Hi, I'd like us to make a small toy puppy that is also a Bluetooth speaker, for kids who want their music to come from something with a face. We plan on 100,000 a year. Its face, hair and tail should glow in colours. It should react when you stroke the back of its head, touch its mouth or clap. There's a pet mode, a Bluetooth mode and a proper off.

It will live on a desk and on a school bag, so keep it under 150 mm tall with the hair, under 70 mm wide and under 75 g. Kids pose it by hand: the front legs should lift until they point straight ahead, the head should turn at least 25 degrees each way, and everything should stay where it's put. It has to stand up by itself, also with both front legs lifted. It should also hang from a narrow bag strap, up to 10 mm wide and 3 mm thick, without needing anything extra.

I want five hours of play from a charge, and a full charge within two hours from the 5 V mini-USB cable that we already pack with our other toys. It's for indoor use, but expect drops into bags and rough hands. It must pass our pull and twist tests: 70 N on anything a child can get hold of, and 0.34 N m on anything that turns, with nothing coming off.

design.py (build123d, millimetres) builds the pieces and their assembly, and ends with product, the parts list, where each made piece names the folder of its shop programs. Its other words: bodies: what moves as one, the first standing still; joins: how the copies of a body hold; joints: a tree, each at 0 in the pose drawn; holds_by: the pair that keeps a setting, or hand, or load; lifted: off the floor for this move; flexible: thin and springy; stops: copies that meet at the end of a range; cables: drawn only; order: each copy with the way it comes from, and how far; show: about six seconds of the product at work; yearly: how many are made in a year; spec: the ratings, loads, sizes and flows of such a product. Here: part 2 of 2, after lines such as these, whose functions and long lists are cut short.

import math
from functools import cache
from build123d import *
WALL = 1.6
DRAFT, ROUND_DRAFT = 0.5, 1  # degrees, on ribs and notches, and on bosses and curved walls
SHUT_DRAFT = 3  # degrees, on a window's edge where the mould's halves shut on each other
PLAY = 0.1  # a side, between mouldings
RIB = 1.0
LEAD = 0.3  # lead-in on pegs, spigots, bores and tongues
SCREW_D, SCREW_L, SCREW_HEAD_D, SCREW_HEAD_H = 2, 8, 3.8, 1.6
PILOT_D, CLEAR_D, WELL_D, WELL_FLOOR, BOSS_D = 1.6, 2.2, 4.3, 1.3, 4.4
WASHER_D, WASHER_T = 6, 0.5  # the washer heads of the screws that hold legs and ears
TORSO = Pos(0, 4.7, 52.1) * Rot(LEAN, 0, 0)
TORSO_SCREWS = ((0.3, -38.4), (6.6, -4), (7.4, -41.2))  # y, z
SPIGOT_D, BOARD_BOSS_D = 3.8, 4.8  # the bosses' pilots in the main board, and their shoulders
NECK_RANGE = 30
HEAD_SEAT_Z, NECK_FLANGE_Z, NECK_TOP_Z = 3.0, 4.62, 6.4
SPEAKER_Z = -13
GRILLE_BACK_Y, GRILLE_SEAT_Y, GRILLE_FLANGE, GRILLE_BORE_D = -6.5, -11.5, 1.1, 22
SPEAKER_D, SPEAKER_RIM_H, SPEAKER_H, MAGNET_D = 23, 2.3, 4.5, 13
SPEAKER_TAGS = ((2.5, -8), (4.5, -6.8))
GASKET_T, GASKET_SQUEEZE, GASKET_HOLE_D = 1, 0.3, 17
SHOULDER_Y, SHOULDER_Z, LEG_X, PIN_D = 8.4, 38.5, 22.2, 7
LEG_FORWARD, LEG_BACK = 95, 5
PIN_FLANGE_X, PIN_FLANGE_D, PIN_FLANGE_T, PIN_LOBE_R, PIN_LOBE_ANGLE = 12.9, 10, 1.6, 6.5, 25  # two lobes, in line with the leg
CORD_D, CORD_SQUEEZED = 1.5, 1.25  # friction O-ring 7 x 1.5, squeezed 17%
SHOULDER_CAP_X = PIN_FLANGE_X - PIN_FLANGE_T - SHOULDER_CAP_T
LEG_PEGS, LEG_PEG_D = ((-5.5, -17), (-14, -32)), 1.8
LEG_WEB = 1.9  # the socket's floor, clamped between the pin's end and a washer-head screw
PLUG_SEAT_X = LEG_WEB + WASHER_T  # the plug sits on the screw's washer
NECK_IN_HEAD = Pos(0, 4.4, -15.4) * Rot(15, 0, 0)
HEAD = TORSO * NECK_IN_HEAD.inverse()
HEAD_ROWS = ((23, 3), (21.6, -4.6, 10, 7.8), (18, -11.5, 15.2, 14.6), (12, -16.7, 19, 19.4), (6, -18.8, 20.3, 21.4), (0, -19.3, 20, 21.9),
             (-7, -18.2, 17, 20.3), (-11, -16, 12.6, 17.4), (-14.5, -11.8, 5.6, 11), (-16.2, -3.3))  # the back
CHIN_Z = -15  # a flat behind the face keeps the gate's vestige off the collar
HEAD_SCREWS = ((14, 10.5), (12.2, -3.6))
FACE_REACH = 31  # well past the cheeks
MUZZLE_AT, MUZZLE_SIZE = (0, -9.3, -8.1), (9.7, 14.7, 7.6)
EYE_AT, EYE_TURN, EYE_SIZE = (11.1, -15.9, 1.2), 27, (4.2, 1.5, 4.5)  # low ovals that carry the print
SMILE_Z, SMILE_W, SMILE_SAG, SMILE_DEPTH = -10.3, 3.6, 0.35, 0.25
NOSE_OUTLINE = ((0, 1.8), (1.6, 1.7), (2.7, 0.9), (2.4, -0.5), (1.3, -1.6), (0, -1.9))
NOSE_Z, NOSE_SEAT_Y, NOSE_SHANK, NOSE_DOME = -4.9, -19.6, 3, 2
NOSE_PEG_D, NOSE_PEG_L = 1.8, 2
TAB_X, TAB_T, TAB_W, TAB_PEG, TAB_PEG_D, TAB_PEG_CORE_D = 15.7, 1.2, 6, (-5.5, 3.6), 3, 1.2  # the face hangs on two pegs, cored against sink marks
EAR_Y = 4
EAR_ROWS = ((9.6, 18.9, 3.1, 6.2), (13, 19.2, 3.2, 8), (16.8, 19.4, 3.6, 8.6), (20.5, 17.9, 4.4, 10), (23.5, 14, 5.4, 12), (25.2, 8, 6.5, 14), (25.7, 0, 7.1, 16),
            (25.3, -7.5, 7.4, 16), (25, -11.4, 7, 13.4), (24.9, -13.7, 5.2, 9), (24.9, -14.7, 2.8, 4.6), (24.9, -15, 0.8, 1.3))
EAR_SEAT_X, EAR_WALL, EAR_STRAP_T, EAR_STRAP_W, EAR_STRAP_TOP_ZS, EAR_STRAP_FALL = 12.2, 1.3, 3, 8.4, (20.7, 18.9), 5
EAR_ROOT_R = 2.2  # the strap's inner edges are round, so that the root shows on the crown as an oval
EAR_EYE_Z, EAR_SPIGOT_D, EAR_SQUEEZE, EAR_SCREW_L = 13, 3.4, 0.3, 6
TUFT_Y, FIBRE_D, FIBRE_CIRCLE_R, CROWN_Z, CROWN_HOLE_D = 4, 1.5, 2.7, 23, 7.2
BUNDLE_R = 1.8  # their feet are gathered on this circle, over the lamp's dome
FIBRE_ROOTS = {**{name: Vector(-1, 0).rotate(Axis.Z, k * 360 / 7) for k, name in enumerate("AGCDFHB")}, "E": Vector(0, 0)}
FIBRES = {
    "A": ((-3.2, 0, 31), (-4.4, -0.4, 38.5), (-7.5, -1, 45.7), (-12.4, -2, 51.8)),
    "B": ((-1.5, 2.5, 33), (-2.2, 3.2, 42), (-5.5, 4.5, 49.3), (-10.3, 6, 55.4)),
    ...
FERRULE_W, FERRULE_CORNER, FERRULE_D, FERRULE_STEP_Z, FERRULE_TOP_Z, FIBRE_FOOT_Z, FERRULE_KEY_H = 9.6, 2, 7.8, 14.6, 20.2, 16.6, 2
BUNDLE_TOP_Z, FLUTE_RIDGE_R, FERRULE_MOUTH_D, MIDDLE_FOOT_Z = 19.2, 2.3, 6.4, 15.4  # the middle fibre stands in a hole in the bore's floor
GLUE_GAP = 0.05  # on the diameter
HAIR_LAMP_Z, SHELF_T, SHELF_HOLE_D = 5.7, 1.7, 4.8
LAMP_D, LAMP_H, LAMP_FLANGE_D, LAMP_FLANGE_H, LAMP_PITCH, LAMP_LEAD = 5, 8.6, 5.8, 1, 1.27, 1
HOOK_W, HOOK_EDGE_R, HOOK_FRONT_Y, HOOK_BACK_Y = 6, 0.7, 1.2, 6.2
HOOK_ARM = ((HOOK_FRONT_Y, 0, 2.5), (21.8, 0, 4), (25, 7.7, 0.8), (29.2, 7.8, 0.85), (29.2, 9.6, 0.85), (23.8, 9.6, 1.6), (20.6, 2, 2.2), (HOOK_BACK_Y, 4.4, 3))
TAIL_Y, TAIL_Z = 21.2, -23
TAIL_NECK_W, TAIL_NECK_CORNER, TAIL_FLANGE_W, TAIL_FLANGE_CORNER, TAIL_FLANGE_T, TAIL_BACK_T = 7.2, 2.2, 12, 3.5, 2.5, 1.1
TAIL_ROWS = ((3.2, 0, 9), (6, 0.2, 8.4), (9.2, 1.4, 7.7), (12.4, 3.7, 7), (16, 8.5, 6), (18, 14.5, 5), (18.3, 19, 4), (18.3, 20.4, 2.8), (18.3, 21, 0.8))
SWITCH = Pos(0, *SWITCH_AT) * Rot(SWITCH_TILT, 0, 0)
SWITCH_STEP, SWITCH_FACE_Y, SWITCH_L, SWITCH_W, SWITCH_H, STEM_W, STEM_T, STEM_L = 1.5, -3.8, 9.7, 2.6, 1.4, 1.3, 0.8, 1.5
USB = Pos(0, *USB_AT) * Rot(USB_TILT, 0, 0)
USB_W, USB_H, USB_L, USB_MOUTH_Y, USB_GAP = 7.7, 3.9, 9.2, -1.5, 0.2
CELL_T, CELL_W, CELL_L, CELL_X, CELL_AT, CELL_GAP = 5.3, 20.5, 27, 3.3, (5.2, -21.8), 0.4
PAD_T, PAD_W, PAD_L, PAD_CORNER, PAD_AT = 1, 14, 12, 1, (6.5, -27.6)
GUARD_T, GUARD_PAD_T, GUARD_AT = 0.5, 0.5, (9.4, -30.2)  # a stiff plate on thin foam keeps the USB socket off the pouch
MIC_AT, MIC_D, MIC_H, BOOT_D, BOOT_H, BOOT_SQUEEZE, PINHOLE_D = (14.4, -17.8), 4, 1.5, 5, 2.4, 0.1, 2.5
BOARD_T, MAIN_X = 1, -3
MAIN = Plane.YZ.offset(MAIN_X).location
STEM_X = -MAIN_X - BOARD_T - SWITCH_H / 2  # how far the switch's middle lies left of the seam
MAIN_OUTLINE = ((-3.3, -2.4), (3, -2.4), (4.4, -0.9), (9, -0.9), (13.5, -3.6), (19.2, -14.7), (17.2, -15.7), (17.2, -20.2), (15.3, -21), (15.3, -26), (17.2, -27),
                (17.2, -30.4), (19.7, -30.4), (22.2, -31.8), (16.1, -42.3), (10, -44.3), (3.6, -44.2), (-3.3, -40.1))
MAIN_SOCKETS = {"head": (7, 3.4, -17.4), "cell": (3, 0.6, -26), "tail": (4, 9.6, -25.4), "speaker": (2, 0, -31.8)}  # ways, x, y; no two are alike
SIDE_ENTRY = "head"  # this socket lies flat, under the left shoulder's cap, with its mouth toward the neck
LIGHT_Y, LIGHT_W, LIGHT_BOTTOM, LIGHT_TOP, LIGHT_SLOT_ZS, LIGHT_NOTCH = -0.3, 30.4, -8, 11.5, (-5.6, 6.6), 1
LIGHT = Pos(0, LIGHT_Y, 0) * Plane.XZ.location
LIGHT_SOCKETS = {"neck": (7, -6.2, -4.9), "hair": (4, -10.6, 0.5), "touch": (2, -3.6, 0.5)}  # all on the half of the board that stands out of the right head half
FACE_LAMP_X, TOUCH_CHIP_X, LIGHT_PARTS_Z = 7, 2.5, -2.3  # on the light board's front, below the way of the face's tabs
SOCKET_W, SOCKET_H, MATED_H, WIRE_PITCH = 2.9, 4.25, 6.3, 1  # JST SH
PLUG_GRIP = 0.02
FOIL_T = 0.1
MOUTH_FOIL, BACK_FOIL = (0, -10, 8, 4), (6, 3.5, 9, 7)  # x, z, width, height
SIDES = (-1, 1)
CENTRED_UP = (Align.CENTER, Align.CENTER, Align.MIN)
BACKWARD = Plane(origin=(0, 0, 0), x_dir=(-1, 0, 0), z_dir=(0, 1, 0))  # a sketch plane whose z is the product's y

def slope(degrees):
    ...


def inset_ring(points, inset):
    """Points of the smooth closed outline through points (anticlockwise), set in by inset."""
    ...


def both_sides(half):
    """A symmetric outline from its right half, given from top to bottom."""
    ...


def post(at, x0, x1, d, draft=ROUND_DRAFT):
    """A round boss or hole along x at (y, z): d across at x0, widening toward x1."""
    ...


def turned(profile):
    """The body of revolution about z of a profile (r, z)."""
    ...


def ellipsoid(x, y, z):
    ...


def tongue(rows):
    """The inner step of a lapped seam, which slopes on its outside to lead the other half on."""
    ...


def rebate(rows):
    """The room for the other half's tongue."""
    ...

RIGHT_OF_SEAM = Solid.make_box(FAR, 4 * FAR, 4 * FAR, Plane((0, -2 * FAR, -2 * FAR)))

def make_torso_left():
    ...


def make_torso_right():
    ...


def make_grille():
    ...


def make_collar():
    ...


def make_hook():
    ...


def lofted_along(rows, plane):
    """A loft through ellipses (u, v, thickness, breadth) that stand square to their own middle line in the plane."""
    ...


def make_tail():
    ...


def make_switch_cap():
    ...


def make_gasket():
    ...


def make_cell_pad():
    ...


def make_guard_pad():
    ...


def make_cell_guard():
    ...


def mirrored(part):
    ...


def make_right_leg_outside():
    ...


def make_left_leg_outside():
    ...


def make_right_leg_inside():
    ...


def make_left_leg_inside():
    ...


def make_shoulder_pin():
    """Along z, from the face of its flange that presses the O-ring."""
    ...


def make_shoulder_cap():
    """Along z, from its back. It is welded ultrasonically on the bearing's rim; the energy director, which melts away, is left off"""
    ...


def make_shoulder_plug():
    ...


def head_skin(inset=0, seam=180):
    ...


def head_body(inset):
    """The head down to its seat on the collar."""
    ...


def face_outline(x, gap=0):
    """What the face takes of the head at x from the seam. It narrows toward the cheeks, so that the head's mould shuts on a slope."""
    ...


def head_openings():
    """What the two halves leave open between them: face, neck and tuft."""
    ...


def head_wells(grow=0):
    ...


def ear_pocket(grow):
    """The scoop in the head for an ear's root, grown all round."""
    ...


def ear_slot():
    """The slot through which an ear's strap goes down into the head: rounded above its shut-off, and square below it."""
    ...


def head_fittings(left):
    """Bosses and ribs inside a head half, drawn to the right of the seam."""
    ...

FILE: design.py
@cache
def head_outside():
    """The solid form of a head half, with the flat under its chin."""
    with BuildPart() as form:
        add(head_body(0) & RIGHT_OF_SEAM)
        split(bisect_by=Plane((0, 0, CHIN_Z), z_dir=(-slope(SHUT_DRAFT), 0, 1)))
    return form.part


def head_shell(left):
    """A head half to the right of the seam, before the openings in the seam are cut."""
    with BuildPart() as half:
        add(head_outside())
        add(head_body(WALL), mode=Mode.SUBTRACT)
        add(head_fittings(left))
        above_neck = NECK_IN_HEAD * Solid.make_box(10, 80, 60, Plane((-5, -40, NECK_TOP_Z)))
        if left:
            add(rebate(HEAD_ROWS) & Pos(0, 0, -PLAY) * above_neck, mode=Mode.SUBTRACT)
            add(head_wells(), mode=Mode.SUBTRACT)
            add([post(at, 0, 10, CLEAR_D, 0) for at in HEAD_SCREWS], mode=Mode.SUBTRACT)
        else:
            add(tongue(HEAD_ROWS) & above_neck)
        with BuildSketch(Plane.XY.offset(FERRULE_TOP_Z)):
            with Locations((0, TUFT_Y)):
                RectangleRounded(FERRULE_W + 2 * PLAY, FERRULE_W + PLAY, FERRULE_CORNER)
        extrude(amount=-FERRULE_KEY_H, mode=Mode.SUBTRACT)
        add(ear_slot(), mode=Mode.SUBTRACT)
        add(ear_pocket(PLAY), mode=Mode.SUBTRACT)
    return half.part


def make_head_left():
    with BuildPart() as half:
        add(head_shell(left=True))
        add(head_openings(), mode=Mode.SUBTRACT)
        mirror(about=Plane.YZ, mode=Mode.REPLACE)
    return half.part


def make_head_right():
    with BuildPart() as half:
        add(head_shell(left=False))
        add(head_openings(), mode=Mode.SUBTRACT)
    return half.part


@cache
def muzzle(inset):
    return Pos(MUZZLE_AT) * ellipsoid(*(size - inset for size in MUZZLE_SIZE))


@cache
def face_block():
    """All that lies in front of the face's edge."""
    with BuildPart() as block:
        add(Solid.make_loft([face_outline(x) for x in (0, FACE_REACH)], ruled=True))
        mirror(about=Plane.YZ)
    return block.part


def nose_pocket(grow, length=8):
    """The nose's outline, grown all round, drawn forward from its seat with draft."""
    with BuildPart() as pocket:
        for run in (0, length):
            with BuildSketch(Plane.XZ.offset(run - NOSE_SEAT_Y - grow)):
                with Locations((0, NOSE_Z)):
                    add(nose_face(grow + PLAY + run * slope(ROUND_DRAFT)))
        loft(ruled=True)
    return pocket.part


def nose_face(grow):
    return Face(Wire([Edge.make_spline(inset_ring(both_sides(NOSE_OUTLINE), -grow)[::15], periodic=True)]))


def face_outside():
    """The solid form of the face, with muzzle, eyes, smile and the nose's seat."""
    with BuildPart() as form:
        add(head_skin(0, 90))
        add(muzzle(0))
        eye = Pos(EYE_AT) * Rot(0, 0, EYE_TURN) * ellipsoid(*EYE_SIZE)
        add([eye, eye.mirror(Plane.YZ)])
        add(nose_pocket(0), mode=Mode.SUBTRACT)
        with BuildPart(mode=Mode.SUBTRACT) as smile:
            with BuildSketch(Plane.XZ.offset(-NOSE_SEAT_Y)):
                with BuildLine() as lips:
                    ThreePointArc((-SMILE_W / 2, SMILE_Z), (0, SMILE_Z - SMILE_SAG), (SMILE_W / 2, SMILE_Z))
                SlotArc(lips.line.edge(), 0.6)
            extrude(amount=6)
            add(muzzle(SMILE_DEPTH), mode=Mode.SUBTRACT)
    return form.part


def face_room():
    """The hollow behind the face, with the nose's socket standing in it."""
    with BuildPart() as room:
        add(head_skin(WALL, 90))
        add(muzzle(WALL))
        add(nose_pocket(RIB), mode=Mode.SUBTRACT)
        with BuildSketch(Plane.XZ.offset(-NOSE_SEAT_Y)):
            with Locations((0, NOSE_Z)):
                Circle(NOSE_PEG_D / 2 + PLAY)
        extrude(amount=-2 * RIB)
    return room.part


def face_tabs():
    y, z = TAB_PEG
    with BuildPart() as tabs:
        with BuildSketch(Plane.XZ.offset(-y - TAB_W / 2)):
            with Locations((TAB_X + TAB_T / 2, z)):
                Rectangle(TAB_T - PLAY, TAB_W)
        extrude(amount=14, taper=-ROUND_DRAFT)
        fillet(tabs.faces().sort_by(Axis.Y)[-1].edges().filter_by(Axis.X), TAB_W / 2 - 0.5)
        mirror(about=Plane.YZ)
        add(head_skin(WALL / 2, 90), mode=Mode.INTERSECT)
    return tabs.part


def make_face_shell():
    with BuildPart() as face:
        add(face_outside())
        add(face_block(), mode=Mode.INTERSECT)
        add(face_room(), mode=Mode.SUBTRACT)
        # two tabs that hang on the head's pegs
        add(face_tabs())
        with BuildSketch(Plane.YZ):
            with Locations(TAB_PEG):
                Circle(TAB_PEG_D / 2 + PLAY)
        extrude(amount=TAB_X + TAB_T + PLAY, both=True, mode=Mode.SUBTRACT)
    return face.part


def make_nose():
    """Along z, from its seat."""
    with BuildPart() as nose:
        with BuildSketch():
            add(nose_face(0))
        extrude(amount=NOSE_SHANK)
        dome = [Pos(0, 0, NOSE_SHANK + NOSE_DOME * math.sin(math.radians(turn))) * nose_face(0).outer_wire().scale(math.cos(math.radians(turn)), about=(0, 0, 0)) for turn in range(0, 85, 12)]
        add(Solid.make_loft(dome))
        Cylinder(NOSE_PEG_D / 2, NOSE_PEG_L, align=(Align.CENTER, Align.CENTER, Align.MAX))
    return nose.part


@cache
def make_right_ear():
    inside, (high, low) = EAR_SEAT_X - EAR_STRAP_T, EAR_STRAP_TOP_ZS
    with BuildPart() as ear:
        with BuildSketch(Plane.YZ.offset(inside)):
            with Locations((0, EAR_EYE_Z)):
                Circle(EAR_STRAP_W / 2)
                Rectangle(EAR_STRAP_W, high - EAR_EYE_Z, align=(Align.CENTER, Align.MIN))
                Circle(EAR_SPIGOT_D / 2, mode=Mode.SUBTRACT)
        extrude(amount=EAR_STRAP_T)
        fillet(ear.faces().sort_by(Axis.X)[0].outer_wire().edges().sort_by(Axis.Z)[:-1], EAR_ROOT_R)
        # the strap's top follows the crown
        split(bisect_by=Plane((inside, 0, high), z_dir=((high - low) / EAR_STRAP_T, slope(EAR_STRAP_FALL), 1)), keep=Keep.BOTTOM)
        add(lofted_along(EAR_ROWS, Plane.XZ))
    return ear.part


def make_left_ear():
    return mirrored(make_right_ear())


def ferrule_socket():
    """The room of the hair's lamp, above its flange."""
    foot, radius = HAIR_LAMP_Z + LAMP_FLANGE_H, (LAMP_D + GLUE_GAP) / 2
    with BuildPart() as socket:
        with BuildSketch(Plane.XZ):
            with BuildLine():
                tip = HAIR_LAMP_Z + LAMP_H + PLAY
                Polyline((0, tip), (0, foot), (radius + LEAD, foot), (radius + LAMP_D * slope(DRAFT), foot + LEAD), (radius, tip - radius))
                RadiusArc((radius, tip - radius), (0, tip), -radius)
            make_face()
        revolve(axis=Axis.Z)
    return socket.part


def make_ferrule():
    """About the tuft's axis, at its height in the head."""
    foot, step, flute, depth = HAIR_LAMP_Z + LAMP_FLANGE_H, FERRULE_STEP_Z, (FIBRE_D + GLUE_GAP) / 2, FERRULE_TOP_Z - FIBRE_FOOT_Z
    with BuildPart() as ferrule:
        for z in (step, FERRULE_TOP_Z):
            inset = (z - step) * slope(DRAFT)
            with BuildSketch(Plane.XY.offset(z)):
                RectangleRounded(FERRULE_W - 2 * inset, FERRULE_W - 2 * inset, FERRULE_CORNER - inset)
        loft(ruled=True)
        with Locations((0, 0, foot)):
            Cone(FERRULE_D / 2 - (step - foot) * slope(ROUND_DRAFT), FERRULE_D / 2, step - foot, align=CENTRED_UP)
        add(ferrule_socket(), mode=Mode.SUBTRACT)
        # the bundle's bore, a flute for each outer fibre, the middle one's hole, and the mouth in which they fan out
        with Locations((0, 0, FIBRE_FOOT_Z)):
            Cone(FLUTE_RIDGE_R, FLUTE_RIDGE_R + depth * slope(DRAFT), depth, align=CENTRED_UP, mode=Mode.SUBTRACT)
            with Locations(*(root * BUNDLE_R for root in FIBRE_ROOTS.values() if root.length)):
                Cone(flute, flute + depth * slope(DRAFT), depth, align=CENTRED_UP, mode=Mode.SUBTRACT)
        with Locations((0, 0, MIDDLE_FOOT_Z)):
            Cone(flute, flute + depth * slope(DRAFT), depth, align=CENTRED_UP, mode=Mode.SUBTRACT)
        with Locations((0, 0, BUNDLE_TOP_Z - RIB)):
            Cone(FLUTE_RIDGE_R - PLAY, FERRULE_MOUTH_D / 2, FERRULE_TOP_Z - BUNDLE_TOP_Z + RIB, align=CENTRED_UP, mode=Mode.SUBTRACT)
    return ferrule.part


# ---------------------------------------------------------------- boards

def make_main_board():
    with BuildPart() as board:
        with BuildSketch() as outline:
            Polygon(*MAIN_OUTLINE[::-1], align=None)
            fillet(outline.vertices(), 0.6)
            with Locations(*TORSO_SCREWS):
                Circle(SPIGOT_D / 2 + 1.5 * PLAY, mode=Mode.SUBTRACT)
        extrude(amount=BOARD_T)
    return board.part


def make_light_board():
    with BuildPart() as board:
        with BuildSketch():
            with Locations((0, (LIGHT_TOP + LIGHT_BOTTOM) / 2)):
                RectangleRounded(LIGHT_W, LIGHT_TOP - LIGHT_BOTTOM, 1)
            with Locations(*((side * LIGHT_W / 2, z) for side in (-1, 1) for z in LIGHT_SLOT_ZS)):
                RectangleRounded(2 * LIGHT_NOTCH, RIB + 3 * PLAY, 0.5, mode=Mode.SUBTRACT)
        extrude(amount=BOARD_T)
    return board.part


# ---------------------------------------------------------------- bought parts

def make_screw(length=SCREW_L):
    with BuildPart() as screw:
        add(turned(((0, -length), (0.2, -length), (SCREW_D / 2, 1.6 - length), (SCREW_D / 2, 0), (SCREW_HEAD_D / 2, 0), (SCREW_HEAD_D / 2, 0.9), (1.3, SCREW_HEAD_H), (0, SCREW_HEAD_H))))
        with Locations((0, 0, SCREW_HEAD_H)):
            for turn in (0, 90):
                Box(2, 0.5, 1.8, rotation=(0, 0, turn), mode=Mode.SUBTRACT)
    return screw.part


def washer_screw(length):
    with BuildPart() as screw:
        add(make_screw(length))
        Cylinder(WASHER_D / 2, WASHER_T, align=CENTRED_UP)
    return screw.part


def make_leg_screw():
    return washer_screw(SCREW_L)


def make_ear_screw():
    return washer_screw(EAR_SCREW_L)


def make_friction_ring():
    with BuildPart() as ring:
        Torus((PIN_D + CORD_D) / 2, CORD_D / 2)
    return ring.part


def make_fibre(name):
    root, way = FIBRE_ROOTS[name], FIBRES[name]
    with BuildPart() as fibre:
        with BuildLine():
            foot = Line(*(root * BUNDLE_R + (0, 0, z) for z in (FIBRE_FOOT_Z if root.length else MIDDLE_FOOT_Z, BUNDLE_TOP_Z)))
            Spline(foot @ 1, root * FIBRE_CIRCLE_R + (0, 0, CROWN_Z + FIBRE_D), *way, tangents=((0, 0, 1), Vector(way[-1]) - Vector(way[-2])))
        with BuildSketch(Plane(foot @ 0)):
            Circle(FIBRE_D / 2)
        sweep()
    return fibre.part


def make_lamp():
    with BuildPart() as lamp:
        Cylinder(LAMP_FLANGE_D / 2, LAMP_FLANGE_H, align=CENTRED_UP)
        Cylinder(LAMP_D / 2, LAMP_H - LAMP_D / 2, align=CENTRED_UP)
        with Locations((0, 0, LAMP_H - LAMP_D / 2)):
            Sphere(LAMP_D / 2)
        with GridLocations(LAMP_PITCH, 0, 4, 1):
            Box(0.5, 0.5, LAMP_LEAD, align=(Align.CENTER, Align.CENTER, Align.MAX))
    return lamp.part


def make_face_lamp():
    """RGB lamp of the 3528 size; z points out of its window."""
    with BuildPart() as lamp:
        Box(3.5, 2.8, 1.9, align=CENTRED_UP)
        with Locations((0, 0, 1.9)):
            Cylinder(1.2, 0.6, mode=Mode.SUBTRACT)
    return lamp.part


def make_touch_chip():
    """SOT-23-6 package, with its leads as one strip."""
    with BuildPart() as chip:
        Box(2.9, 1.6, 1.1, align=CENTRED_UP)
        Box(2.3, 2.8, 0.2, align=CENTRED_UP)
    return chip.part


def make_speaker():
    """Along z, from its front: cover with sound holes, frame, magnet and two solder tags."""
    with BuildPart() as speaker:
        Cylinder(SPEAKER_D / 2, SPEAKER_RIM_H, align=CENTRED_UP)
        Cylinder(MAGNET_D / 2, SPEAKER_H, align=CENTRED_UP)
        Cylinder(2.5, 0.8, align=CENTRED_UP, mode=Mode.SUBTRACT)
        with PolarLocations(5.8, 6):
            Cylinder(1.2, 0.8, align=CENTRED_UP, mode=Mode.SUBTRACT)
        with Locations(*((x, z, SPEAKER_RIM_H) for x, z in SPEAKER_TAGS)):
            Box(1.4, 1.4, 0.4, align=CENTRED_UP)
    return speaker.part


def make_cell():
    with BuildPart() as cell:
        with BuildSketch():
            RectangleRounded(CELL_W, CELL_L, 1.8)
        extrude(amount=CELL_T)
        fillet(cell.faces().filter_by(Axis.Z).edges(), 0.8)
    return cell.part


def make_microphone():
    with BuildPart() as microphone:
        Cylinder(MIC_D / 2, MIC_H, align=CENTRED_UP)
    return microphone.part


def make_boot():
    bore, outside = MIC_D / 2 - BOOT_SQUEEZE, BOOT_D / 2 + BOOT_SQUEEZE
    return turned(((bore, 0), (outside, 0), (outside, BOOT_H), (PINHOLE_D / 2 + 0.5, BOOT_H), (PINHOLE_D / 2 + 0.5, MIC_H), (bore, MIC_H)))


def make_switch():
    """z points out of the back, from the body's face; y along the slide."""
    with BuildPart() as switch:
        with Locations((STEM_X, 0, 0)):
            Box(SWITCH_H, SWITCH_L, SWITCH_W, align=(Align.CENTER, Align.CENTER, Align.MAX))
            Box(STEM_T + PLAY, STEM_W + 2 * SWITCH_STEP, 2 * STEM_L, mode=Mode.SUBTRACT)
    return switch.part


def make_switch_stem():
    with BuildPart() as stem:
        with Locations((STEM_X, 0, 0)):
            Box(STEM_T, STEM_W, 2 * STEM_L)
    return stem.part


def make_usb_socket():
    """USB mini-B receptacle; z points out of its mouth."""
    with BuildPart() as socket:
        with BuildSketch():
            Rectangle(USB_H, USB_W)
        extrude(amount=-USB_L)
        with BuildSketch():
            Polygon((-1.55, 3.45), (-1.55, -3.45), (0, -3.45), (0.6, -3), (1.55, -3), (1.55, 3), (0.6, 3), (0, 3.45), align=None)
            with Locations((-0.3, 0)):
                Rectangle(1, 5.2, mode=Mode.SUBTRACT)
        extrude(amount=-6, mode=Mode.SUBTRACT)
    return socket.part


def plug_outline(ways, grow=0):
    with BuildSketch() as outline:
        Rectangle(ways * WIRE_PITCH + 0.6 + 2 * grow, 1.6 + 2 * grow)
        with GridLocations(ways * WIRE_PITCH, 0, 2, 1):  # keys
            with Locations((0, 0.8)):
                Rectangle(0.4 + 2 * grow, 0.6 + 2 * grow)
    return outline.sketch


def make_socket(ways):
    with BuildPart() as socket:
        Box(ways * WIRE_PITCH + 2, SOCKET_W, SOCKET_H, align=CENTRED_UP)
        with BuildSketch(Plane.XY.offset(1.2)):
            add(plug_outline(ways))
        extrude(amount=SOCKET_H, mode=Mode.SUBTRACT)
    return socket.part


def make_plug(ways):
    with BuildPart() as plug:
        with BuildSketch(Plane.XY.offset(1.2)):
            add(plug_outline(ways, PLUG_GRIP))
        extrude(amount=SOCKET_H - 1.2)
        with Locations((0, 0, SOCKET_H)):
            Box(ways * WIRE_PITCH + 1.6, 2.4, MATED_H - SOCKET_H, align=CENTRED_UP)
    return plug.part


def foil(outer, inner, patch, toward):
    x, z, width, height = patch
    with BuildPart() as strip:
        with BuildSketch(Plane.XZ.offset(-toward * 12)):
            with Locations((x, z)):
                Rectangle(width, height)
        extrude(amount=-toward * 15)
        add(outer, mode=Mode.INTERSECT)
        add(inner, mode=Mode.SUBTRACT)
    return strip.part


def make_mouth_foil():
    return foil(muzzle(WALL + 0.02), muzzle(WALL + 0.02 + FOIL_T), MOUTH_FOIL, -1)


def make_back_foil():
    return foil(head_skin(WALL + 0.02), head_skin(WALL + 0.02 + FOIL_T), BACK_FOIL, 1)


# ---------------------------------------------------------------- places

def along_x(side, x, y, z):
    """A place whose z points away from the seam, on that side of it."""
    return Plane((side * x, y, z), x_dir=(0, 1, 0), z_dir=(side, 0, 0)).location


def socket_place(board, name, socket):
    """A socket on a board's underside; z points out of its mouth."""
    _, x, y = socket
    if name == SIDE_ENTRY:
        return board * Pos(x, y - SOCKET_H / 2, -SOCKET_W / 2) * Rot(-90, 0, 0)
    return board * Pos(x, y, 0) * Rot(180, 0, 0)


OUTWARD = BACKWARD.location
TUFT = HEAD * Pos(0, TUFT_Y, 0)
SLIDER = TORSO * SWITCH * Pos(0, SWITCH_FACE_Y, -SWITCH_STEP) * OUTWARD  # at "off"
SOCKET_PLACES = {**{name: (s[0], socket_place(TORSO * MAIN, name, s)) for name, s in MAIN_SOCKETS.items()},
                 **{name: (s[0], socket_place(HEAD * LIGHT, name, s)) for name, s in LIGHT_SOCKETS.items()}}
HAIR_LAMP = TUFT * Pos(0, 0, HAIR_LAMP_Z)
TAIL_LAMP = TORSO * Pos(0, TAIL_Y - TAIL_FLANGE_T, TAIL_Z) * OUTWARD * Rot(0, 0, 90)
SPEAKER = TORSO * Pos(0, GRILLE_SEAT_Y + GASKET_T - GASKET_SQUEEZE, SPEAKER_Z) * OUTWARD
MIC = TORSO * along_x(-1, -MAIN_X, *MIC_AT)


def pointing(frame, way):
    """A direction that is given in a frame."""
    return tuple(((frame * Pos(*way)).position - frame.position).normalized())


def station(body, frame, point, way):
    """A point of a wire and its direction there, both given in a frame."""
    return [body, tuple((frame * Pos(*point)).position), pointing(frame, way)]


def at_plug(name, k, way):
    """Where the wire of pin k meets a plug; way is 1 leaving it and -1 arriving."""
    ways, place = SOCKET_PLACES[name]
    return station("torso" if name in MAIN_SOCKETS else "head", place, ((k - (ways - 1) / 2) * WIRE_PITCH, 0, MATED_H), (0, 0, way))


def wires():
    """Every lead, as insulated strands of 32 AWG (30 AWG for cell and speaker)."""
    torso = lambda point, way: station("torso", TORSO, point, way)
    head = lambda point, way: station("head", HEAD, point, way)
    bend = 2.1
    loop_x, loop_y = MAIN_X - MATED_H - bend, LIGHT_Y + MATED_H + bend  # crests of the bends over the plugs
    pin = lambda sockets, name, k: sockets[name][1] + (k - (sockets[name][0] - 1) / 2) * WIRE_PITCH
    from_front = lambda name, k: torso((loop_x - 0.7 * k, pin(MAIN_SOCKETS, name, 0) - bend, MAIN_SOCKETS[name][2]), (0, 1, 0))
    leads = []
    for k, colour in enumerate(("red", "orange", "green", "blue", "black", "yellow", "white")):
        lane, x = (k - 3) * 0.5, pin(LIGHT_SOCKETS, "neck", k)
        leads.append((0.5, colour, at_plug("head", k, 1), torso((-4.6, lane + 0.6, -5), (0, -0.2, 1)), torso((-2.2, lane, -1.1), (1, 0, 0.5)), torso((0, lane, 2.6), (0, 0, 1)),
                      head((1.5 + lane, 4, -6.4), (0.4, 0.4, 1)), head((3.6 + lane, 7.6, 0), (0, 0.8, 1)), head((0.5, 12.8 + 0.7 * lane, 2.2), (-1, 0.2, 0)), head((x, 10, 1), (-0.2, -0.8, -0.6)),
                      head((x, loop_y, LIGHT_SOCKETS["neck"][2] + bend), (0, 0, -1)), at_plug("neck", k, -1)))
    for k, colour in enumerate(("red", "black", "white")):
        x = CELL_X + CELL_T / 2 + k - 1
        leads.append((0.6, colour, torso((x, -2.6, CELL_AT[1] + CELL_L / 2), (0, 0, 1)), torso((1.4, -4, -5.8 + 0.65 * k), (-1, -0.2, 0)), torso((-3.5, -4.4, -6.6 + 0.7 * k), (-1, 0, -0.4)),
                      torso((-6.4 - 0.7 * k, -4.4, -13), (0, 0, -1)), torso((-6.2 - 0.7 * k, -5.2, -22.5), (0, -0.1, -1)), from_front("cell", k), at_plug("cell", k, -1)))
    for k, colour in enumerate(("red", "black")):
        x, z = SPEAKER_TAGS[k]
        leads.append((0.6, colour, station("torso", SPEAKER, (x, z, SPEAKER_RIM_H + 0.4), (0, 0, 1)), torso((-4 - 0.8 * k, -4.6, -24.6), (-0.1, 0, -1)),
                      torso((-7.4, -5, -31 - 0.7 * k), (-1, -0.1, -0.4)), from_front("speaker", k), at_plug("speaker", k, -1)))
    for k, colour in enumerate(("orange", "red", "green", "blue")):
        leg, y = (k - 1.5) * LAMP_PITCH, pin(MAIN_SOCKETS, "tail", k)
        leads.append((0.5, colour, station("torso", TAIL_LAMP, (leg, 0, -LAMP_LEAD), (0, 0, -1)), torso((-1.8, 16, TAIL_Z + 0.9 * leg), (-1, 0, -0.1)), torso((-6, 15.6, -26.2 + 0.6 * leg), (-0.3, -0.3, -1)),
                      torso((-8.6, y + 1.6, -30.8), (-1, -0.6, 0)), torso((loop_x, y, MAIN_SOCKETS["tail"][2] - bend), (0, 0, 1)), at_plug("tail", k, -1)))
        x = pin(LIGHT_SOCKETS, "hair", k)
        leads.append((0.5, colour, station("head", HAIR_LAMP, (leg, 0, -LAMP_LEAD), (0, 0, -1)), head((leg, TUFT_Y + bend, 2.7), (0, 1, 0)), head((leg - 2, 13, 4.6), (-0.7, 1, 0.2)),
                      head((x + 2, 13, 4.2), (-0.8, -1, -0.4)), at_plug("hair", k, -1)))
    mouth, back = (pin(LIGHT_SOCKETS, "touch", k) for k in range(2))
    leads.append((0.5, "yellow", at_plug("touch", 0, 1), head((mouth - 3.5, loop_y + 1, 0.2), (-1, 0, -0.1)), head((-14.6, 6, -2), (-0.3, -1, -0.5)), head((-12, 1, -9), (0.4, -1, -0.3)),
                  head((-5, -8, -10), (0.6, -1, 0)), head((-2, -20.8, MOUTH_FOIL[1]), (0, -1, 0))))
    leads.append((0.5, "white", at_plug("touch", 1, 1), head((back + 4, loop_y + 1, 1.2), (1, 0, 0)), head((9, 9, 1.6), (1, 0.2, 0)), head((10.4, 12.6, 2.6), (-0.6, 1, 0.2)),
                  head((BACK_FOIL[0], 17.8, BACK_FOIL[1]), (-0.2, 1, 0))))
    return [{"d": d, "finish": f"{colour} plastic", "through": through} for d, colour, *through in leads]


if __name__ == "__main__":
    screw, ear_screw, ring, lamp = make_screw(), make_ear_screw(), make_friction_ring(), make_lamp()
    face_lamp, touch_chip = make_face_lamp(), make_touch_chip()
    pin, cap, plug, leg_screw = make_shoulder_pin(), make_shoulder_cap(), make_shoulder_plug(), make_leg_screw()
    sockets, plugs = ({ways: make(ways) for ways in (2, 3, 4, 7)} for make in (make_socket, make_plug))
    places = lambda ways: [place for n, place in SOCKET_PLACES.values() if n == ways]
    shoulder = lambda side, x: along_x(side, x, SHOULDER_Y, SHOULDER_Z)
    leg = lambda side: Pos(side * LEG_X, SHOULDER_Y, SHOULDER_Z)
    assembly = Compound(children=[
        TORSO * make_torso_right(),  # Torso right-1
        TORSO * make_torso_left(),  # Torso left-1
        TORSO * make_grille(),  # Grille-1
        TORSO * make_collar(),  # Collar-1
        Location() * make_hook(),  # Hook-1
        TORSO * Pos(0, TAIL_Y, TAIL_Z) * make_tail(),  # Tail-1
        SLIDER * Pos(0, 0, PLAY / 2) * make_switch_cap(),  # Switch cap-1
        HEAD * make_head_right(),  # Head right-1
        HEAD * make_head_left(),  # Head left-1
        HEAD * make_face_shell(),  # Face-1
        HEAD * Pos(0, NOSE_SEAT_Y, NOSE_Z) * Plane.XZ.location * make_nose(),  # Nose-1
        HEAD * Pos(0, EAR_Y, 0) * make_right_ear(),  # Right ear-1
        HEAD * Pos(0, EAR_Y, 0) * make_left_ear(),  # Left ear-1
        leg(-1) * make_left_leg_outside(),  # Left leg outside-1
        leg(-1) * make_left_leg_inside(),  # Left leg inside-1
        leg(1) * make_right_leg_outside(),  # Right leg outside-1
        leg(1) * make_right_leg_inside(),  # Right leg inside-1
        *[shoulder(side, PIN_FLANGE_X) * pin for side in SIDES],  # Shoulder pin
        *[shoulder(side, SHOULDER_CAP_X) * cap for side in SIDES],  # Shoulder cap
        *[shoulder(side, LEG_X + PLUG_SEAT_X) * plug for side in SIDES],  # Shoulder plug
        *[shoulder(side, PIN_FLANGE_X + CORD_SQUEEZED / 2) * ring for side in SIDES],  # Friction ring
        *[shoulder(side, LEG_X + LEG_WEB) * leg_screw for side in SIDES],  # Leg screw
        *[TORSO * along_x(-1, WELL_FLOOR - MAIN_X, *at) * screw for at in TORSO_SCREWS],  # Screw
        *[HEAD * along_x(-1, WELL_FLOOR, *at) * screw for at in HEAD_SCREWS],  # Screw
        *[HEAD * along_x(-side, EAR_STRAP_T - EAR_SQUEEZE - EAR_SEAT_X, EAR_Y, EAR_EYE_Z) * ear_screw for side in SIDES],  # Ear screw
        TORSO * MAIN * make_main_board(),  # Main board-1
        HEAD * LIGHT * make_light_board(),  # Light board-1
        *[HEAD * LIGHT * Pos(side * FACE_LAMP_X, LIGHT_PARTS_Z, BOARD_T) * face_lamp for side in SIDES],  # Face lamp
        *[HEAD * LIGHT * Pos(side * TOUCH_CHIP_X, LIGHT_PARTS_Z, BOARD_T) * touch_chip for side in SIDES],  # Touch chip
        TORSO * Pos(0, GRILLE_SEAT_Y, SPEAKER_Z) * OUTWARD * make_gasket(),  # Speaker gasket-1
        SPEAKER * make_speaker(),  # Speaker-1
        TORSO * along_x(1, CELL_X, *CELL_AT) * make_cell(),  # Cell-1

        TORSO * along_x(1, CELL_X + CELL_T, *PAD_AT) * make_cell_pad(),  # Cell pad-1
        TORSO * along_x(1, CELL_X - GUARD_PAD_T, *GUARD_AT) * make_guard_pad(),  # Guard pad-1
        TORSO * along_x(1, CELL_X - GUARD_PAD_T - GUARD_T, *GUARD_AT) * make_cell_guard(),  # Cell guard-1
        MIC * make_microphone(),  # Microphone-1
        MIC * make_boot(),  # Microphone boot-1
        TORSO * SWITCH * Pos(0, SWITCH_FACE_Y, 0) * OUTWARD * make_switch(),  # Mode switch-1
        SLIDER * make_switch_stem(),  # Switch stem-1
        TORSO * USB * Pos(MAIN_X + BOARD_T + USB_H / 2, USB_MOUTH_Y, 0) * OUTWARD * make_usb_socket(),  # USB socket-1
        *[place * sockets[2] for place in places(2)],  # Two-way socket
        *[place * sockets[3] for place in places(3)],  # Three-way socket
        *[place * sockets[4] for place in places(4)],  # Four-way socket
        SOCKET_PLACES["neck"][1] * sockets[7],  # Seven-way socket-1
        SOCKET_PLACES[SIDE_ENTRY][1] * sockets[7],  # Side socket-1
        *[place * plugs[2] for place in places(2)],  # Two-way plug
        *[place * plugs[3] for place in places(3)],  # Three-way plug
        *[place * plugs[4] for place in places(4)],  # Four-way plug
        *[place * plugs[7] for place in places(7)],  # Seven-way plug
        *[place * lamp for place in (HAIR_LAMP, TAIL_LAMP)],  # RGB lamp
        TUFT * make_ferrule(),  # Ferrule-1
        TUFT * make_fibre("A"),  # Fibre A-1
        TUFT * make_fibre("B"),  # Fibre B-1
        TUFT * make_fibre("C"),  # Fibre C-1
        TUFT * make_fibre("D"),  # Fibre D-1
        TUFT * make_fibre("E"),  # Fibre E-1
        TUFT * make_fibre("F"),  # Fibre F-1
        TUFT * make_fibre("G"),  # Fibre G-1
        TUFT * make_fibre("H"),  # Fibre H-1
        HEAD * make_mouth_foil(),  # Mouth foil-1
        HEAD * make_back_foil(),  # Back foil-1
    ])

WHITE, BLUE, BLACK = "#f1f0f2 plastic", "#0d2a9c plastic", "#151517 plastic"
NECK_AXIS, CHEST_AXIS = pointing(TORSO, (0, 0, 1)), pointing(TORSO, (0, 1, 0))
HEAD_UP, HEAD_BACK = pointing(HEAD, (0, 0, 1)), pointing(HEAD, (0, 1, 0))
LEFT, RIGHT, DOWN = (-1, 0, 0), (1, 0, 0), (0, 0, -1)
WAYS = {2: "Two", 3: "Three", 4: "Four", 7: "Seven"}
TUG, PUSH = 70, 45


def against(way):
    return tuple(-Vector(way))


def made(name, material, finish, **more):
    return {name: {"folder": name.lower().replace(" ", "_"), "material": material, "finish": finish, **more}}


def connectors(kind, names):
    """The copies of the sockets or plugs with these names."""
    lying = [SIDE_ENTRY] if kind == "socket" else []
    same = lambda name: [other for other, (ways, _) in SOCKET_PLACES.items() if ways == SOCKET_PLACES[name][0] and other not in lying]
    return ["Side socket-1" if name in lying else f"{WAYS[SOCKET_PLACES[name][0]]}-way {kind}-{same(name).index(name) + 1}" for name in names]


def put(copies, way=None, travel=None):
    return {"put": [copies] if isinstance(copies, str) else copies, **({"from": way, "travel": travel} if way else {})}


def group(name, *steps):
    return {"group": name, "steps": list(steps)}


def leg_steps(name, n, out, into):
    """A shoulder pin goes through its torso half from inside, its cap is welded in behind it, and the leg is screwed onto it."""
    return [group(f"{name} pin", put(f"Shoulder pin-{n}"), put(f"Friction ring-{n}", out, 14)), put(f"@{name} pin", into, 30), put(f"Shoulder cap-{n}", into, 20),
            group(f"{name} leg", put(f"{name} leg inside-1"), put(f"{name} leg outside-1", out, 10)), put(f"@{name} leg", out, 15),
            put(f"Leg screw-{n}", out, 15), put(f"Shoulder plug-{n}", out, 10)]


def ear_steps(name, n, into):
    """An ear's strap goes down through its head half, and is screwed fast from inside."""
    return [put(f"{name} ear-1", HEAD_UP, 40), put(f"Ear screw-{n}", into, 20)]


FIBRE_COPIES = [f"Fibre {name}-1" for name in FIBRES]
LIGHT_PARTS = ["Face lamp-1", "Face lamp-2", "Touch chip-1", "Touch chip-2"]
UPRIGHT = [name for name in MAIN_SOCKETS if name != SIDE_ENTRY]

product = {
    "name": "Light-up puppy Bluetooth speaker",
    "yearly": 100000,
    "pieces": {
        **made("Torso right", "ABS", WHITE), **made("Torso left", "ABS", WHITE), **made("Head right", "ABS", WHITE), **made("Head left", "ABS", WHITE),
        **made("Left leg outside", "ABS", WHITE), **made("Left leg inside", "ABS", WHITE), **made("Right leg outside", "ABS", WHITE), **made("Right leg inside", "ABS", WHITE),
        **made("Face", "PC", "#bfbed3 plastic"), **made("Nose", "ABS", BLACK), **made("Grille", "ABS", BLACK),
        **made("Right ear", "TPE", BLUE), **made("Left ear", "TPE", BLUE), **made("Collar", "TPE", BLUE), **made("Tail", "TPE", "clear"),
        **made("Hook", "acetal (POM)", WHITE), **made("Switch cap", "ABS", WHITE),
        **made("Shoulder pin", "PA6-GF30", WHITE), **made("Shoulder cap", "ABS", WHITE), **made("Shoulder plug", "TPE", BLUE),
        **made("Ferrule", "SAN", "clear"), **made("Speaker gasket", "foam", "black foam"), **made("Cell pad", "foam", "black foam"),
        **made("Guard pad", "foam", "black foam"), **made("Cell guard", "FR4", "#c8c690 plastic"),
        **made("Main board", "FR4", "green plastic"), **made("Light board", "FR4", "white plastic"),
        "Screw": {"bought": "TAPPING 2x8"},
        "Leg screw": {"bought": "washer-head thread-forming screw 2 x 8", "finish": "zinc steel", "grams": 0.33,
                      "threads": [{"male": True, "d": SCREW_D, "pitch": -0.9, "from": (0, 0, 0), "to": (0, 0, -SCREW_L)}]},
        "Ear screw": {"bought": "washer-head thread-forming screw 2 x 6", "finish": "zinc steel", "grams": 0.3,
                      "threads": [{"male": True, "d": SCREW_D, "pitch": -0.9, "from": (0, 0, 0), "to": (0, 0, -EAR_SCREW_L)}]},
        "Friction ring": {"bought": "ORING 7x1.5", "material": "rubber NBR"},
        "Speaker": {"bought": "speaker 23 mm 8 ohm 0.5 W", "finish": "blackened steel", "grams": 4.5},
        "Cell": {"bought": "lithium polymer cell 502025 3.7 V 200 mAh with protection board and NTC thermistor", "finish": "aluminium", "grams": 5},
        "Microphone": {"bought": "electret microphone 4 x 1.5 mm with pins, 2 V 0.5 mA", "finish": "aluminium", "grams": 0.1},
        "Microphone boot": {"bought": "rubber boot for a 4 mm microphone", "material": "silicone", "finish": "black rubber", "grams": 0.03},
        "Mode switch": {"bought": "slide switch PCM13 SP3T right-angle 0.3 A 6 V with detents", "finish": "zinc steel", "grams": 0.1},
        "Switch stem": {"bought": "slide switch PCM13 SP3T right-angle 0.3 A 6 V with detents", "finish": BLACK, "grams": 0.01},
        "USB socket": {"bought": "USB mini-B socket 5 V 1 A", "finish": "zinc steel", "grams": 0.8},
        **{f"{word}-way socket": {"bought": f"JST SH header BM0{ways}B-SRSS-TB 1 A", "material": "PA6", "finish": "#e9e2cf plastic", "grams": 0.03 * ways} for ways, word in WAYS.items()},
        "Side socket": {"bought": "JST SH header SM07B-SRSS-TB 1 A", "material": "PA6", "finish": "#e9e2cf plastic", "grams": 0.21},
        **{f"{word}-way plug": {"bought": f"JST SH plug SHR-0{ways}V-S 1 A", "material": "PA6", "finish": WHITE, "grams": 0.02 * ways} for ways, word in WAYS.items()},
        "RGB lamp": {"bought": "RGB LED 5 mm common anode 3 V 20 mA", "finish": "clear", "grams": 0.25},
        "Face lamp": {"bought": "RGB LED 3528 common anode 3 V 20 mA", "finish": "white plastic", "grams": 0.03},
        "Touch chip": {"bought": "one-key touch chip TTP223 SOT-23-6", "finish": BLACK, "grams": 0.02},
        **{f"Fibre {name}": {"bought": "soft TPU side-glow light-guide cord 1.5 mm, cut from the reel", "material": "TPU", "finish": "clear", "grams": 0.09} for name in FIBRES},
        "Mouth foil": {"bought": "self-adhesive copper foil tape 4 mm", "material": "copper", "finish": "copper", "grams": 0.04, "flexible": True},
        "Back foil": {"bought": "self-adhesive copper foil tape 7 mm", "material": "copper", "finish": "copper", "grams": 0.06, "flexible": True},
    },
    "bodies": {
        "torso": ["Torso right-1", "Torso left-1"],
        "head": ["Head right-1", "Head left-1", "Face-1", "Nose-1", "Right ear-1", "Left ear-1", "Screw-4", "Screw-5", "Ear screw-1", "Ear screw-2", "Light board-1", *LIGHT_PARTS, "RGB lamp-1", "Ferrule-1",
                 "Mouth foil-1", "Back foil-1", *FIBRE_COPIES, *connectors("socket", LIGHT_SOCKETS), *connectors("plug", LIGHT_SOCKETS)],
        "left leg": ["Left leg inside-1", "Left leg outside-1", "Shoulder pin-1", "Shoulder plug-1", "Leg screw-1"],
        "right leg": ["Right leg inside-1", "Right leg outside-1", "Shoulder pin-2", "Shoulder plug-2", "Leg screw-2"],
        "slider": ["Switch stem-1", "Switch cap-1"],  # the cap sits loose on the stem, captive behind the back
    },
    "joins": [
        ["Left leg outside-1", "Left leg inside-1", "glue"], ["Right leg outside-1", "Right leg inside-1", "glue"],
        ["Shoulder cap-1", "Torso left-1", "weld"], ["Shoulder cap-2", "Torso right-1", "weld"],
        ["Shoulder plug-1", "Left leg outside-1", "press"], ["Shoulder plug-2", "Right leg outside-1", "press"],
        ["Speaker gasket-1", "Grille-1", "glue"], ["Speaker-1", "Grille-1", "glue"], ["Cell pad-1", "Torso right-1", "glue"], ["Cell-1", "Cell pad-1", "glue"], ["Guard pad-1", "Cell-1", "glue"], ["Cell guard-1", "Guard pad-1", "glue"],
        ["Microphone boot-1", "Microphone-1", "press"], ["RGB lamp-2", "Tail-1", "press"],
        ["Mode switch-1", "Main board-1", "solder"], ["USB socket-1", "Main board-1", "solder"], ["Microphone-1", "Main board-1", "solder"],
        *[[socket, "Main board-1", "solder"] for socket in connectors("socket", MAIN_SOCKETS)],
        *[[socket, "Light board-1", "solder"] for socket in connectors("socket", LIGHT_SOCKETS)],
        *[[part, "Light board-1", "solder"] for part in LIGHT_PARTS],
        *[[plug, socket, "press"] for plug, socket in zip(connectors("plug", SOCKET_PLACES), connectors("socket", SOCKET_PLACES))],  # plugged in, and pulled out by hand
        ["Nose-1", "Face-1", "glue"], ["Mouth foil-1", "Face-1", "glue"], ["Back foil-1", "Head right-1", "glue"],
        *[[fibre, "Ferrule-1", "glue"] for fibre in FIBRE_COPIES], ["RGB lamp-1", "Ferrule-1", "glue"],
    ],
    # The legs are posed with the toy in the hand; it stands on both paws and the hook, and its weight stays over the hook's runner when they are raised.
    "joints": [
        {"name": "left shoulder", "type": "hinge", "on": "torso", "moves": "left leg", "at": (-PIN_FLANGE_X, SHOULDER_Y, SHOULDER_Z), "axis": LEFT, "range": (-LEG_BACK, LEG_FORWARD),
         "holds_by": ["Friction ring-1", "Shoulder pin-1"], "lifted": True},
        {"name": "right shoulder", "type": "hinge", "on": "torso", "moves": "right leg", "at": (PIN_FLANGE_X, SHOULDER_Y, SHOULDER_Z), "axis": LEFT, "range": (-LEG_BACK, LEG_FORWARD),
         "holds_by": ["Friction ring-2", "Shoulder pin-2"], "lifted": True},
        {"name": "neck", "type": "hinge", "on": "torso", "moves": "head", "at": tuple((TORSO * Pos(0, 0, HEAD_SEAT_Z + WALL / 2)).position), "axis": NECK_AXIS, "range": (-NECK_RANGE, NECK_RANGE),
         "holds_by": ["Collar-1", "Head right-1"]},
        {"name": "mode", "type": "slide", "on": "torso", "moves": "slider", "at": tuple(SLIDER.position), "axis": pointing(TORSO * SWITCH, (0, 0, 1)), "range": (0, 2 * SWITCH_STEP),
         "holds_by": ["Switch stem-1", "Mode switch-1"]},
    ],
    "stops": [
        *[{"joint": "left shoulder", "at": at, "between": ["Shoulder pin-1", "Torso left-1"]} for at in (-LEG_BACK, LEG_FORWARD)],
        *[{"joint": "right shoulder", "at": at, "between": ["Shoulder pin-2", "Torso right-1"]} for at in (-LEG_BACK, LEG_FORWARD)],
        {"joint": "neck", "at": NECK_RANGE, "between": ["Head right-1", "Torso right-1"]},
        {"joint": "neck", "at": -NECK_RANGE, "between": ["Head left-1", "Torso left-1"]},
        *[{"joint": "mode", "at": at, "between": ["Switch stem-1", "Mode switch-1"]} for at in (0, 2 * SWITCH_STEP)],
    ],
    # Rails. VBUS: USB socket, 5 V, 0.2 A for the charger and its red lamp, and the toy's own current besides.
    # VBAT: protected cell, 3.7 V, by three wires. It is charged at 0.18 A; the charger itself reads its thermistor, in every place of the switch.
    # VSYS: VBUS while plugged in, else VBAT; 40 mA on average, 0.45 A at the peaks of the sound. It feeds the regulator.
    # +3V3: the regulator (1 A), for controller, memory, lamps, touch chips and the speaker's bridge. The mode switch enables it; its off place is the stop.
    # Speaker: the class-D bridge, two wires. Microphone: on the main board. Tail lamp: +3V3 and three colour outputs, four wires.
    # Light board: seven wires through the neck (+3V3, red, green, blue, ground, two touch signals). From it: hair lamp, four wires; mouth and back foils, one wire each to a touch chip.
    "cables": wires(),
    "order": [
        put("Torso right-1"), *leg_steps("Right", 2, RIGHT, LEFT),
        put("Cell pad-1", LEFT, 25), put("Cell-1", LEFT, 25), put("Guard pad-1", LEFT, 25), put("Cell guard-1", LEFT, 25),
        group("speaker", put("Grille-1"), put("Speaker gasket-1", CHEST_AXIS, 12), put("Speaker-1", CHEST_AXIS, 12)), put("@speaker", LEFT, 30),
        put("Hook-1", LEFT, 15),
        group("tail", put("Tail-1"), put("RGB lamp-2", against(CHEST_AXIS), 12)), put("@tail", LEFT, 15),
        put("Switch cap-1", LEFT, 10),
        group("main board", put("Main board-1"), put([*connectors("socket", MAIN_SOCKETS), "Microphone-1"], LEFT, 10), put("USB socket-1", RIGHT, 10),
              put(["Mode switch-1", "Switch stem-1"], RIGHT, 10), put("Microphone boot-1", LEFT, 10), put(connectors("plug", [SIDE_ENTRY]), NECK_AXIS, 15)),
        put("@main board", LEFT, 15), put(connectors("plug", UPRIGHT), LEFT, 10),
        group("left half", put("Torso left-1"), *leg_steps("Left", 1, LEFT, RIGHT)),
        put("@left half", LEFT, 25), put(["Screw-1", "Screw-2", "Screw-3"], LEFT, 35),
        put("Collar-1", NECK_AXIS, 12),
        group("right head", put("Head right-1"), *ear_steps("Right", 2, LEFT), put("Back foil-1", LEFT, 15),
              group("tuft", put("Ferrule-1"), put(FIBRE_COPIES, HEAD_UP, 10), put("RGB lamp-1", against(HEAD_UP), 10)), put("@tuft", LEFT, 30),
              group("light board", put("Light board-1"), put(connectors("socket", LIGHT_SOCKETS), HEAD_BACK, 10), put(LIGHT_PARTS, against(HEAD_BACK), 10)), put("@light board", LEFT, 35),
              group("face", put("Face-1"), put("Nose-1", against(HEAD_BACK), 10), put("Mouth foil-1", HEAD_BACK, 25)), put("@face", LEFT, 45)),
        # The head's three leads are plugged in last, where the light board stands out of the open half.
        put("@right head", RIGHT, 45), put(connectors("plug", LIGHT_SOCKETS), HEAD_BACK, 20),
        group("left head", put("Head left-1"), *ear_steps("Left", 1, RIGHT)), put("@left head", LEFT, 30), put(["Screw-4", "Screw-5"], LEFT, 30),
    ],
    "show": [
        {"move": {"mode": 2 * SWITCH_STEP}, "seconds": 0.5}, {"light": True, "seconds": 0.6},
        {"move": {"neck": NECK_RANGE, "right shoulder": 85}, "seconds": 1.2},
        {"move": {"neck": -NECK_RANGE, "right shoulder": 0, "left shoulder": 85}, "seconds": 1.4},
        {"move": {"neck": 0, "right shoulder": 70, "left shoulder": 70}, "seconds": 1.2},
        {"move": {"right shoulder": 0, "left shoulder": 0}, "seconds": 1.1},
    ],
    "spec": {"grams": 60, "size": [60, None, 130], "volts": 3.7, "watts": 0.15, "run_hours": 5,
             # A child's twist against each stop, as in the torque test of EN 71-1, a tug at all that it can grip, and a push on the tail
             "loads": [*[{"joint": joint, "newton_metres": 0.34} for joint in ("left shoulder", "right shoulder", "neck")],
                       {"on": "Head right-1", "newtons": TUG, "way": NECK_AXIS},
                       {"on": "Right leg inside-1", "newtons": TUG, "way": RIGHT, "at": (LEG_X, SHOULDER_Y + LEG_PEGS[1][0], SHOULDER_Z + LEG_PEGS[1][1])},
                       {"on": "Right ear-1", "newtons": TUG, "way": HEAD_UP, "at": tuple((HEAD * Pos(EAR_ROWS[0][0], EAR_Y, EAR_ROWS[0][1])).position)},
                       {"on": "Ferrule-1", "newtons": TUG, "way": HEAD_UP},
                       {"on": "Tail-1", "newtons": TUG, "way": CHEST_AXIS, "at": tuple((TORSO * Pos(0, TAIL_Y + TAIL_ROWS[1][0], TAIL_Z)).position)},
                       {"on": "Tail-1", "newtons": PUSH, "way": against(CHEST_AXIS), "at": tuple((TORSO * Pos(0, TAIL_Y + TAIL_ROWS[1][0], TAIL_Z)).position)},
                       {"on": "Hook-1", "newtons": TUG, "way": DOWN, "at": (0, HOOK_BACK_Y + HOOK_ARM[-1][2], HOOK_ARM[-1][1])}]},
}
